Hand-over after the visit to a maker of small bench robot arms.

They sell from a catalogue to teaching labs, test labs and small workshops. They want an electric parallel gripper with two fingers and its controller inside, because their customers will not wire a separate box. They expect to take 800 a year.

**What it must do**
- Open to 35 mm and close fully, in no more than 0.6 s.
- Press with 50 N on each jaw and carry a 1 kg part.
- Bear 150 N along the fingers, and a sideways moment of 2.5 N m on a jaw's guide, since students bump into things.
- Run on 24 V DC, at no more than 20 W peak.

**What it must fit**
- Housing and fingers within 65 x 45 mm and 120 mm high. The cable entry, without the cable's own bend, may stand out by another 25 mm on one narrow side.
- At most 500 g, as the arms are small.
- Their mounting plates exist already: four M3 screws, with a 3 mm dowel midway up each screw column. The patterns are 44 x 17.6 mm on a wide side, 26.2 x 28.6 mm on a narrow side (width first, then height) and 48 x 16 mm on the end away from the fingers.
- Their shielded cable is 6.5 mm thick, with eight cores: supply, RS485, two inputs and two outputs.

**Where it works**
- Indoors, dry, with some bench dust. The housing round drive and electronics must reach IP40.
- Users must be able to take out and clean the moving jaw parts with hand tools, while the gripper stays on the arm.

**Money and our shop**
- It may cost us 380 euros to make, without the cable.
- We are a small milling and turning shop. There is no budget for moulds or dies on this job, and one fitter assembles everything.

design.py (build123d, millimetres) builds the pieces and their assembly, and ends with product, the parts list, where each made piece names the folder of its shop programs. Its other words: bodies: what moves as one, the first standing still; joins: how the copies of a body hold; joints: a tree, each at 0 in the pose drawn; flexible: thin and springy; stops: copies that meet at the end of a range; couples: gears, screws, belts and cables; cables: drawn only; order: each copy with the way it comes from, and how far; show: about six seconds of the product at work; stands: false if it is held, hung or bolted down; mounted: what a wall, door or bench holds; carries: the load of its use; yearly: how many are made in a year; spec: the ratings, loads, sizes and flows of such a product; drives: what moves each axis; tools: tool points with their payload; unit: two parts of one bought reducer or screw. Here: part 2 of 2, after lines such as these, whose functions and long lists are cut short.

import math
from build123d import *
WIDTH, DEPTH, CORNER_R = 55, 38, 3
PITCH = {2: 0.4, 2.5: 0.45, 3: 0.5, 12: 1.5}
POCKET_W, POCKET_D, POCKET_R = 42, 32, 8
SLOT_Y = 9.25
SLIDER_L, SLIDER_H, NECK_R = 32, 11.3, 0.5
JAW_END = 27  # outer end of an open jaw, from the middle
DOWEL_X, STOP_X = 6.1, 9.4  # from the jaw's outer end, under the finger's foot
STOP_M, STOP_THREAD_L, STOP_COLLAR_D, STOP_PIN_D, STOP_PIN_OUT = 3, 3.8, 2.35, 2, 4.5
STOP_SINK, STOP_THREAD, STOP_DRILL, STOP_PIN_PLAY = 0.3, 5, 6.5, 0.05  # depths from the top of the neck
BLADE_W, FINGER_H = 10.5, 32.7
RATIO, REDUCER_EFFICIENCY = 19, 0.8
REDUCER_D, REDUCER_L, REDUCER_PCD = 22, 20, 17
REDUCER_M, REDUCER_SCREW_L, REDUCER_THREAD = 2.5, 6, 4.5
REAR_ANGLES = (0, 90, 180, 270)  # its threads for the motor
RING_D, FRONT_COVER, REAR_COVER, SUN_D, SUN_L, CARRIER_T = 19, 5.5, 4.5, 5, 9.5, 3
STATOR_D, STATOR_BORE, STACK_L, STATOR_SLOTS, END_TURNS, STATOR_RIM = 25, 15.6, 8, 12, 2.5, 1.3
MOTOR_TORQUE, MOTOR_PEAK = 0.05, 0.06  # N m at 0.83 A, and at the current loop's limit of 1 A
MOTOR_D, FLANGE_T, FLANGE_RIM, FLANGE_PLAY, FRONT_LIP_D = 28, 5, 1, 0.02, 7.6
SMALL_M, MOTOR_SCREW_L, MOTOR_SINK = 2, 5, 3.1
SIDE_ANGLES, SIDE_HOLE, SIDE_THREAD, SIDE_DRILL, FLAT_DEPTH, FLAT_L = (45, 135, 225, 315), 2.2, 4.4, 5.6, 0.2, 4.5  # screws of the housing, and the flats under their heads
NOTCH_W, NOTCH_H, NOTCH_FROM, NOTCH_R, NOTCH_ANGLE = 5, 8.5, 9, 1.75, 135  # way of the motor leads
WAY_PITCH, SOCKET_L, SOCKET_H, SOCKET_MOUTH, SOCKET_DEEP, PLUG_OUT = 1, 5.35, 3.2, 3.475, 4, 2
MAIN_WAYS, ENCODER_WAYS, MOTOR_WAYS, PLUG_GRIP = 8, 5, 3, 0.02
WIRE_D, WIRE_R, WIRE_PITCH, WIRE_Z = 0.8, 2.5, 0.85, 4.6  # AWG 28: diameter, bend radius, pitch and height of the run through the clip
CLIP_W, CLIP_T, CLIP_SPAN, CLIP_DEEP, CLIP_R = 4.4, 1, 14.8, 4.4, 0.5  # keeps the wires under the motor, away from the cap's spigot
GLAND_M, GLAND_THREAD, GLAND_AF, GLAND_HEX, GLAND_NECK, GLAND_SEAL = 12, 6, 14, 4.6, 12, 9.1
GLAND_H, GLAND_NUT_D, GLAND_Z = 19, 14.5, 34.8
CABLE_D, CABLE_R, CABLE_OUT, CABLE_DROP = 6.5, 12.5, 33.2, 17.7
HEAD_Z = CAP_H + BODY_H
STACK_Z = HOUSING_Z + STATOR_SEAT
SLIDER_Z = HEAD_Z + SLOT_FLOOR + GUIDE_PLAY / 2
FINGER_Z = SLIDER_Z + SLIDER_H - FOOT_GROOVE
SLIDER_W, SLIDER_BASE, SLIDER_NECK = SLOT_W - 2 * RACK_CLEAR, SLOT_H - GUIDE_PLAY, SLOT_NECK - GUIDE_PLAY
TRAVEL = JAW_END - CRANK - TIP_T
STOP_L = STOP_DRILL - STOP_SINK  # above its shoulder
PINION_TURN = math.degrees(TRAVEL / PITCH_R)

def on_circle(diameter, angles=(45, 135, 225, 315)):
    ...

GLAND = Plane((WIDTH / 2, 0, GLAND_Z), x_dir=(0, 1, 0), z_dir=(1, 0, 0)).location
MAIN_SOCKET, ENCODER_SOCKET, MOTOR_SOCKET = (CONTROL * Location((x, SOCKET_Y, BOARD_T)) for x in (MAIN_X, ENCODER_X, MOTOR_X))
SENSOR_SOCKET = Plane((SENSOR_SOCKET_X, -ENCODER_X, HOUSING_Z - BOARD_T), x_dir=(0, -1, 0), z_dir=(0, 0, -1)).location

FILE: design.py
def plug_ends(socket, ways):
    """Where the wires leave a plug, from way 1 on."""
    return [(socket * Location(((k - (ways - 1) / 2) * WAY_PITCH, -SOCKET_MOUTH - PLUG_OUT, SOCKET_H / 2))).position for k in range(ways)]


def cable(d, finish, *points):
    return {"d": d, "finish": finish, "through": [["frame", list(at), list(Vector(way).normalized())] for at, way in points]}


def bend(start, way, toward, angle=90):
    """Points along an arc of a wire that leaves start along way."""
    way, toward = Vector(way), Vector(toward)
    turns = [math.radians(a) for a in range(0, angle + 1, 45)]
    return [(start + (way * math.sin(a) + toward * (1 - math.cos(a))) * WIRE_R, way * math.cos(a) + toward * math.sin(a)) for a in turns]


def into_plug(end, way=(-1, 0, 0)):
    """A wire's last bend, from the cap's floor up into its plug."""
    return bend(end - (Vector(way) + Vector(0, 0, 1)) * WIRE_R, way, (0, 0, 1))


def through_clip(y):
    return [(Vector(side * CLIP_W, y, WIRE_Z), (-1, 0, 0)) for side in (1, -1)]


def main_cable():
    mouth, knee = GLAND.position, GLAND.position + Vector(CABLE_OUT - CABLE_R, 0, 0)
    arc = [(knee + Vector(math.sin(a), 0, math.cos(a) - 1) * CABLE_R, (math.cos(a), 0, -math.sin(a))) for a in (0, math.pi / 4, math.pi / 2)]
    return cable(CABLE_D, "black rubber", (mouth - Vector(GLAND_THREAD, 0, 0), (1, 0, 0)), *arc, (mouth + Vector(CABLE_OUT, 0, -CABLE_DROP), (0, 0, -1)))


def main_cores():
    colours, x = ("red", "black", "green", "blue", "white", "brown", "yellow", "orange"), (POCKET_W + MOTOR_D) / 4
    for k, end in enumerate(plug_ends(MAIN_SOCKET, MAIN_WAYS)):
        start = GLAND.position + Vector(-GLAND_THREAD, ((MAIN_WAYS - 1) / 2 - k) * 0.6, (-1) ** k * WIRE_D / 2)
        turned_down = Vector(x - start.Z + GLAND_Z, start.Y, GLAND_Z - start.X + x)  # still in two rows
        lane = (MAIN_WAYS - k) * WIRE_PITCH - CLIP_SPAN / 2 - WIRE_PITCH / 4
        yield cable(WIRE_D, colours[k] + " plastic", (start, (-1, 0, 0)), (turned_down, (0, 0, -1)), *bend(Vector(x, lane, WIRE_Z + WIRE_R), (0, 0, -1), (-1, 0, 0)), *through_clip(lane), *into_plug(end))


def motor_leads():
    for k, (colour, end) in enumerate(zip(("yellow", "green", "blue"), plug_ends(MOTOR_SOCKET, MOTOR_WAYS))):
        start = (Rot(0, 0, NOTCH_ANGLE) * Location(((STATOR_D + STATOR_BORE) / 4, (k - 1) * WAY_PITCH, STACK_Z - END_TURNS))).position
        down = Vector(start.X, start.Y, end.Z)
        way = (end - down).normalized()
        yield cable(WIRE_D, colour + " plastic", (start, (0, 0, -1)), *bend(down, (0, 0, -1), way), *into_plug(end, way))


def encoder_wires():
    """They leave away from the control board and turn back in a loop, which is their slack."""
    for colour, start, end in zip(("red", "black", "white", "yellow", "grey"), plug_ends(SENSOR_SOCKET, ENCODER_WAYS), plug_ends(ENCODER_SOCKET, ENCODER_WAYS)):
        loop = bend(Vector(start.X + 1.6 * WIRE_R, start.Y, end.Z + WIRE_R), (1, 0, 0), (0, 0, -1), 180)
        yield cable(WIRE_D, colour + " plastic", (start, (1, 0, 0)), *loop, (Vector(start.X - WIRE_R, start.Y, WIRE_Z), (-1, 0, 0)), *through_clip(start.Y), *into_plug(end))


def copies(name, count):
    return [f"{name}-{k + 1}" for k in range(count)]


def put(what, way, travel):
    return {"put": what if isinstance(what, list) else [what], "from": way, "travel": travel}


ABOVE, BELOW, LEFT, RIGHT = [0, 0, 1], [0, 0, -1], [-1, 0, 0], [1, 0, 0]
REDUCER = f"planetary reducer 22 mm, two stages, {RATIO}:1, 0.8 N m rated, 1.1 N m peak"
STATOR = "frameless brushless motor stator 25 x 8, 24 V, 0.05 N m at 0.83 A, 3800 rpm"
CABLE_GLAND = "shielded-cable gland M12 x 1.5 with round cap nut, nickel-plated brass, cable 3 to 6.5 mm"
GLAND_NUT_THREAD = {"d": GLAND_NECK, "pitch": 1, "from": [0, 0, GLAND_HEX + 1], "to": [0, 0, 0.66 * GLAND_H]}
REAR_BALL_BEARING = "ball bearing MR148ZZ 8 x 14 x 4"
DOWEL = {"bought": "hardened dowel pin 2 m6 x 6, steel, ISO 8734", "material": "hardened steel, 60 HRC", "finish": "ground steel", "grams": 0.15}
TIP_Z = FINGER_Z + FINGER_H - 7  # middle of the grip faces

product = {
    "name": "Electric parallel gripper",
    "yearly": 800,
    "pieces": {
        "Body": {"folder": "body", "material": "aluminium 6061-T6", "finish": "#4a4d52 anodised aluminium"},
        "Guide head": {"folder": "guide_head", "material": "aluminium 7075-T6", "finish": "#242424 anodised aluminium"},
        "Bottom cap": {"folder": "bottom_cap", "material": "aluminium 6061-T6", "finish": "#242424 anodised aluminium"},
        "Slider": {"folder": "slider", "material": "stainless steel 420", "finish": "#8c8c8c steel",
                   "threads": [{"male": False, "d": STOP_M, "pitch": PITCH[STOP_M], "from": [STOP_X, 0, SLIDER_H], "to": [STOP_X, 0, SLIDER_H - STOP_THREAD]}]},
        "Finger": {"folder": "finger", "material": "aluminium 7075-T6", "finish": "#383838 anodised aluminium"},
        "Pinion": {"folder": "pinion", "material": "case-hardening steel 16MnCr5", "finish": "steel"},
        "Stop pin": {"folder": "stop_pin", "material": "alloy steel 42CrMo4", "finish": "blackened steel",
                     "threads": [{"male": True, "d": STOP_M, "pitch": PITCH[STOP_M], "from": [0, 0, STOP_L - STOP_THREAD_L], "to": [0, 0, STOP_L]}]},
        "Motor flange": {"folder": "motor_flange", "material": "aluminium 6061-T6", "finish": "aluminium"},
        "Motor housing": {"folder": "motor_housing", "material": "aluminium 6061-T6", "finish": "aluminium"},
        "Rotor shaft": {"folder": "rotor_shaft", "material": "stainless steel 303", "finish": "stainless steel"},
        "Board holder": {"folder": "board_holder", "material": "aluminium 6061-T6", "finish": "aluminium"},
        "Control board": {"folder": "control_board", "material": "FR4", "finish": "green plastic"},
        "Encoder board": {"folder": "encoder_board", "material": "FR4", "finish": "green plastic"},
        "Wire clip": {"folder": "wire_clip", "material": "PA12", "finish": "white plastic"},
        "Thermal pad": {"folder": "thermal_pad", "material": "silicone", "finish": "light blue rubber"},
        "Bumper": {"folder": "bumper", "material": "rubber NBR", "finish": "black rubber"},
        "Reducer case": {"bought": REDUCER, "material": "steel", "finish": "steel", "grams": 28,
                         "threads": [{"male": False, "d": REDUCER_M, "pitch": PITCH[REDUCER_M], "from": [x, y, 0], "to": [x, y, -REDUCER_THREAD]} for x, y in on_circle(REDUCER_PCD)]
                         + [{"male": False, "d": SMALL_M, "pitch": PITCH[SMALL_M], "from": [x, y, -REDUCER_L], "to": [x, y, REAR_COVER - 0.5 - REDUCER_L]} for x, y in on_circle(REDUCER_PCD, REAR_ANGLES)]},
        "Reducer output": {"bought": REDUCER, "material": "hardened steel", "finish": "steel", "grams": 13},
        "Reducer sun": {"bought": REDUCER, "material": "hardened steel", "finish": "steel", "grams": 1.2},
        "Stator stack": {"bought": STATOR, "material": "laminated silicon steel", "finish": "steel", "grams": 16},
        "Stator windings": {"bought": STATOR, "material": "copper, potted", "finish": "copper", "grams": 6},
        "Magnet ring": {"bought": "frameless brushless motor rotor 15 x 9, bore 9, 14 poles", "material": "steel ring with neodymium magnets", "finish": "nickel", "grams": 7},
        "Encoder magnet": {"bought": "MAGNET 6x2.5"},  # it is the kind that is magnetised across its diameter
        "Front bearing inner": {"bought": "BEARING 684"},
        "Front bearing outer": {"bought": "BEARING 684"},
        "Rear bearing inner": {"bought": REAR_BALL_BEARING, "material": "bearing steel", "finish": "steel", "grams": 0.7},
        "Rear bearing outer": {"bought": REAR_BALL_BEARING, "material": "bearing steel", "finish": "steel", "grams": 1.4},
        "Wave washer": {"bought": "wave spring washer for a 14 mm bearing bore, 13.6 x 11.2 x 0.2, 15 N", "material": "spring steel", "finish": "bright steel", "grams": 0.075, "flexible": True},
        "Finger screw": {"bought": "ISO4762 M2.5x10", "finish": "polished stainless steel"},
        "Head screw": {"bought": "ISO4762 M2.5x8", "finish": "blackened steel"},
        "Cap screw": {"bought": "ISO4762 M2.5x10"},
        "Reducer screw": {"bought": "ISO10642 M2.5x6"},
        "Motor screw": {"bought": "ISO4762 M2x5"},
        "Housing screw": {"bought": "ISO4762 M2x5"},
        "Clip screw": {"bought": "ISO4762 M2x5"},
        "Encoder screw": {"bought": "ISO4762 M2x4"},
        "Board screw": {"bought": "ISO4762 M2x4"},
        "Holder screw": {"bought": "ISO4762 M2x5"},
        "Finger dowel": DOWEL,
        "Head dowel": DOWEL,
        "Main socket": {"bought": "board socket Molex Pico-Clasp 202396-0807, 8 ways, 2 A, 50 V", "material": "nylon", "finish": "ivory plastic", "grams": 0.25},
        "Main plug": {"bought": "locking crimp plug Molex Pico-Clasp 501330-0800, 8 ways, 2 A, 50 V", "material": "nylon", "finish": "white plastic", "grams": 0.12},
        "Motor socket": {"bought": "board socket Molex Pico-Clasp 202396-0307, 3 ways, 2 A, 50 V", "material": "nylon", "finish": "ivory plastic", "grams": 0.12},
        "Motor plug": {"bought": "locking crimp plug Molex Pico-Clasp 501330-0300, 3 ways, 2 A, 50 V", "material": "nylon", "finish": "white plastic", "grams": 0.06},
        "Encoder socket": {"bought": "board socket Molex Pico-Clasp 202396-0507, 5 ways, 2 A, 50 V", "material": "nylon", "finish": "ivory plastic", "grams": 0.17},
        "Encoder plug": {"bought": "locking crimp plug Molex Pico-Clasp 501330-0500, 5 ways, 2 A, 50 V", "material": "nylon", "finish": "white plastic", "grams": 0.08},
        "Gland body": {"bought": CABLE_GLAND, "material": "brass", "finish": "chrome", "grams": 8.7,
                       "threads": [{"male": True, "d": GLAND_M, "pitch": PITCH[GLAND_M], "from": [0, 0, 0], "to": [0, 0, -GLAND_THREAD]}, {"male": True, **GLAND_NUT_THREAD}]},
        "Gland seal": {"bought": CABLE_GLAND, "material": "rubber", "finish": "black rubber", "grams": 0.4},
        "Gland nut": {"bought": CABLE_GLAND, "material": "brass", "finish": "chrome", "grams": 8, "threads": [{"male": False, **GLAND_NUT_THREAD}]},
    },
    "bodies": {
        "frame": ["Body-1"],
        "pinion": ["Pinion-1", "Reducer output-1"],
        "rotor": ["Rotor shaft-1", "Magnet ring-1", "Encoder magnet-1", "Front bearing inner-1", "Rear bearing inner-1", "Reducer sun-1"],
        "jaw a": ["Slider-1", "Finger-1", "Finger screw-1", "Finger screw-2", "Finger dowel-1", "Stop pin-1"],
        "jaw b": ["Slider-2", "Finger-2", "Finger screw-3", "Finger screw-4", "Finger dowel-2", "Stop pin-2"],
    },
    "joins": [  # all screws go in with medium thread locker; guides and teeth are greased
        *[[f"Finger dowel-{k}", f"Slider-{k}", "press"] for k in (1, 2)],
        *[[pin, "Body-1", "press"] for pin in copies("Head dowel", 2)],
        *[[bumper, "Guide head-1", "glue"] for bumper in copies("Bumper", 2)],
        ["Pinion-1", "Reducer output-1", "glue"],  # high-strength retaining compound, on the shaft's flat
        ["Stator stack-1", "Motor housing-1", "glue"],
        ["Magnet ring-1", "Rotor shaft-1", "glue"],
        ["Encoder magnet-1", "Rotor shaft-1", "glue"],
        ["Front bearing inner-1", "Rotor shaft-1", "press"],
        ["Rear bearing inner-1", "Rotor shaft-1", "press"],
        ["Thermal pad-1", "Board holder-1", "glue"],  # it sticks by its own tacky face
        *[[socket, "Control board-1", "solder"] for socket in ("Main socket-1", "Motor socket-1", "Encoder socket-1")],
        ["Encoder socket-2", "Encoder board-1", "solder"],
        *[[f"{kind} plug-{k}", f"{kind} socket-{k}", "press"] for kind, k in (("Main", 1), ("Motor", 1), ("Encoder", 1), ("Encoder", 2))],
    ],
    "joints": [
        {"name": "pinion", "type": "hinge", "on": "frame", "moves": "pinion", "at": [0, 0, HEAD_Z], "axis": BELOW, "range": [0, PINION_TURN]},
        {"name": "rotor", "type": "hinge", "on": "frame", "moves": "rotor", "at": [0, 0, STACK_Z], "axis": BELOW},
        {"name": "jaw a", "type": "slide", "on": "frame", "moves": "jaw a", "at": [SLIDER_L / 2 - JAW_END, SLOT_Y, SLIDER_Z + SLIDER_BASE / 2], "axis": RIGHT, "range": [0, TRAVEL]},
        {"name": "jaw b", "type": "slide", "on": "frame", "moves": "jaw b", "at": [JAW_END - SLIDER_L / 2, -SLOT_Y, SLIDER_Z + SLIDER_BASE / 2], "axis": LEFT, "range": [0, TRAVEL]},
    ],
    "couples": [
        {"follows": "rotor", "drive": "pinion", "ratio": RATIO, "between": ["Reducer sun-1", "Reducer output-1"], "unit": True},
        {"follows": "jaw a", "drive": "pinion", "ratio": TRAVEL / PINION_TURN, "between": ["Slider-1", "Pinion-1"]},
        {"follows": "jaw b", "drive": "pinion", "ratio": TRAVEL / PINION_TURN, "between": ["Slider-2", "Pinion-1"]},
    ],
    "stops": [
        {"joint": "jaw a", "at": 0, "between": ["Stop pin-1", "Bumper-1"]},  # the groove's end lies the overtravel further on
        {"joint": "jaw b", "at": 0, "between": ["Stop pin-2", "Bumper-2"]},
        {"joint": "jaw a", "at": TRAVEL, "between": ["Finger-1", "Finger-2"]},
        {"joint": "jaw b", "at": TRAVEL, "between": ["Finger-2", "Finger-1"]},
    ],
    # The controller travels at 750 deg/s and slows to 250 deg/s for the last millimetre before a part or an end, so that a 50 N grip stays under the reducer's peak.
    # It homes only on a command, at 250 deg/s and 0.25 A against the bumpers; the rotor's angle then gives the exact zero. It caps the supply at 0.8 A.
    "drives": [{"joint": "pinion", "by": ["Stator stack-1", "Magnet ring-1"], "rated": MOTOR_TORQUE * RATIO * REDUCER_EFFICIENCY, "peak": MOTOR_PEAK * RATIO * REDUCER_EFFICIENCY, "speed": 750, "brake": False}],
    "tools": [{"on": "Finger-1", "at": [-TRAVEL, 0, TIP_Z], "payload_kg": 1}],
    # Rails: 24 V DC, 0.25 A rated and 0.8 A peak, from the robot's controller by the red and black cores to J1 of the control board, then by fuse, diode, 42 V clamp and 50 uF of ceramic capacitors to the bridge;
    #   3.3 V, 0.15 A, from the step-down converter U1 to the microcontroller, the transceiver and the encoder.
    # Motor: bridge U3, held to 1 A by U2 through two shunts, by J3 and three AWG 28 leads. Encoder: SSI port of U2, by J2 and five wires (3.3 V, return, select, clock, data).
    # Bus: RS485 on the green and blue cores to U4. Inputs, IEC 61131-2 type 1, clamped and filtered: white and brown cores.
    # Outputs, 0.3 A, by self-protected low-side switches with surge clamps: yellow and orange cores. The shield ends in the gland.
    "cables": [main_cable(), *main_cores(), *motor_leads(), *encoder_wires()],  # the main cable runs on to the robot's controller
    "order": [  # with fingers and stop pins off, the sliders draw out of the slots' ends; with the cap off, the control board and the cable come out by themselves
        {"put": ["Body-1"]},
        put(["Gland body-1", "Gland seal-1", "Gland nut-1"], RIGHT, 10),  # the cores are threaded into the empty body, and their contacts then pushed into the main plug
        {"group": "drive", "steps": [
            {"put": ["Reducer case-1", "Reducer output-1", "Reducer sun-1"]},
            put("Pinion-1", ABOVE, 15),
            put("Motor flange-1", BELOW, 10),
            put(copies("Motor screw", 4), BELOW, 12),
            {"group": "rotor", "steps": [
                {"put": ["Rotor shaft-1"]},
                put("Magnet ring-1", BELOW, 25),
                put("Encoder magnet-1", BELOW, 8),
                put(["Front bearing inner-1", "Front bearing outer-1"], ABOVE, 15),
                put(["Rear bearing inner-1", "Rear bearing outer-1"], BELOW, 12)]},
            put("@rotor", BELOW, 15),  # in the open, with no stator round it; flange and sun gear then hold it upright
            {"group": "stator", "steps": [{"put": ["Motor housing-1"]}, put("Wave washer-1", ABOVE, 28), put(["Stator stack-1", "Stator windings-1"], ABOVE, 22)]},
            put("@stator", BELOW, 30),
            *[put(screw, [x, y, 0], 10) for screw, (x, y) in zip(copies("Housing screw", 4), on_circle(2, SIDE_ANGLES))],
            {"group": "encoder", "steps": [{"put": ["Encoder board-1"]}, put("Encoder socket-2", BELOW, 5)]},
            put("@encoder", BELOW, 8),
            put(copies("Encoder screw", 2), BELOW, 10),
            put("Encoder plug-2", RIGHT, 12)]},
        put("@drive", BELOW, 70),
        put(copies("Reducer screw", 4), ABOVE, 15),
        {"group": "controller", "steps": [
            {"put": ["Board holder-1"]},
            put("Thermal pad-1", RIGHT, 5),
            {"group": "board", "steps": [{"put": ["Control board-1"]}, put(["Main socket-1", "Encoder socket-1", "Motor socket-1"], LEFT, 5)]},
            put("@board", RIGHT, 8),
            put(copies("Board screw", 4), RIGHT, 10)]},
        put("@controller", BELOW, 55),
        put(copies("Holder screw", 2), BELOW, 16),
        put(["Encoder plug-1", "Motor plug-1", "Main plug-1"], BELOW, 5),
        put("Wire clip-1", BELOW, 8),
        put(copies("Clip screw", 2), BELOW, 12),
        put("Bottom cap-1", BELOW, 10),
        put(copies("Cap screw", 4), BELOW, 15),
        put(copies("Head dowel", 2), ABOVE, 10),
        {"group": "head", "steps": [{"put": ["Guide head-1"]}, put(copies("Bumper", 2), BELOW, 8)]},
        put("@head", ABOVE, 15),
        put(copies("Head screw", 4), ABOVE, 22),
        {"group": "slider a", "steps": [{"put": ["Slider-1"]}, put("Finger dowel-1", ABOVE, 8)]},
        {"group": "slider b", "steps": [{"put": ["Slider-2"]}, put("Finger dowel-2", ABOVE, 8)]},
        put("@slider a", LEFT, 35),  # both are pushed up to the pinion, which then draws them in together
        put("@slider b", RIGHT, 35),
        put(copies("Stop pin", 2), ABOVE, 18),
        put(copies("Finger", 2), ABOVE, 8),
        put(copies("Finger screw", 4), ABOVE, 40),
    ],
    "show": [
        {"move": {"pinion": PINION_TURN}, "seconds": 1.2},
        {"move": {"pinion": 0}, "seconds": 1.2},
        {"move": {"pinion": 150}, "seconds": 0.7},
        {"move": {"pinion": 179}, "seconds": 1},
        {"move": {"pinion": 179}, "seconds": 0.9},
        {"move": {"pinion": 0}, "seconds": 1},
    ],
    "carries": [{"on": ["Finger-1", "Finger-2"], "newtons": 150}],
    "stands": False,
    "mounted": ["Body-1"],
    "spec": {
        "size": [None, DEPTH, FINGER_Z + FINGER_H],
        "grams": 410,
        "volts": 24, "watts": 19.2, "ip": 40,  # the watts are the peak; the class is that of the closed body, as the slots are open
        "work": [{"drive": "pinion", "by": "motor", "out": jaw, "travel": TRAVEL, "newtons": 50, "rated": 1000 * MOTOR_TORQUE * RATIO * REDUCER_EFFICIENCY / 2} for jaw in ("jaw a", "jaw b")],  # one motor drives both jaws, so each is given half its torque
        "loads": [{"on": "Finger-1", "newtons": 50, "way": LEFT, "at": [-TRAVEL, 0, TIP_Z]}, {"on": "Finger-2", "newtons": 50, "way": RIGHT, "at": [TRAVEL, 0, TIP_Z]},
                  {"on": "Finger-1", "newtons": 76, "way": [0, 1, 0], "at": [-TRAVEL, 0, TIP_Z]}],  # the rated moment of 2.5 N m across a guide
    },
}
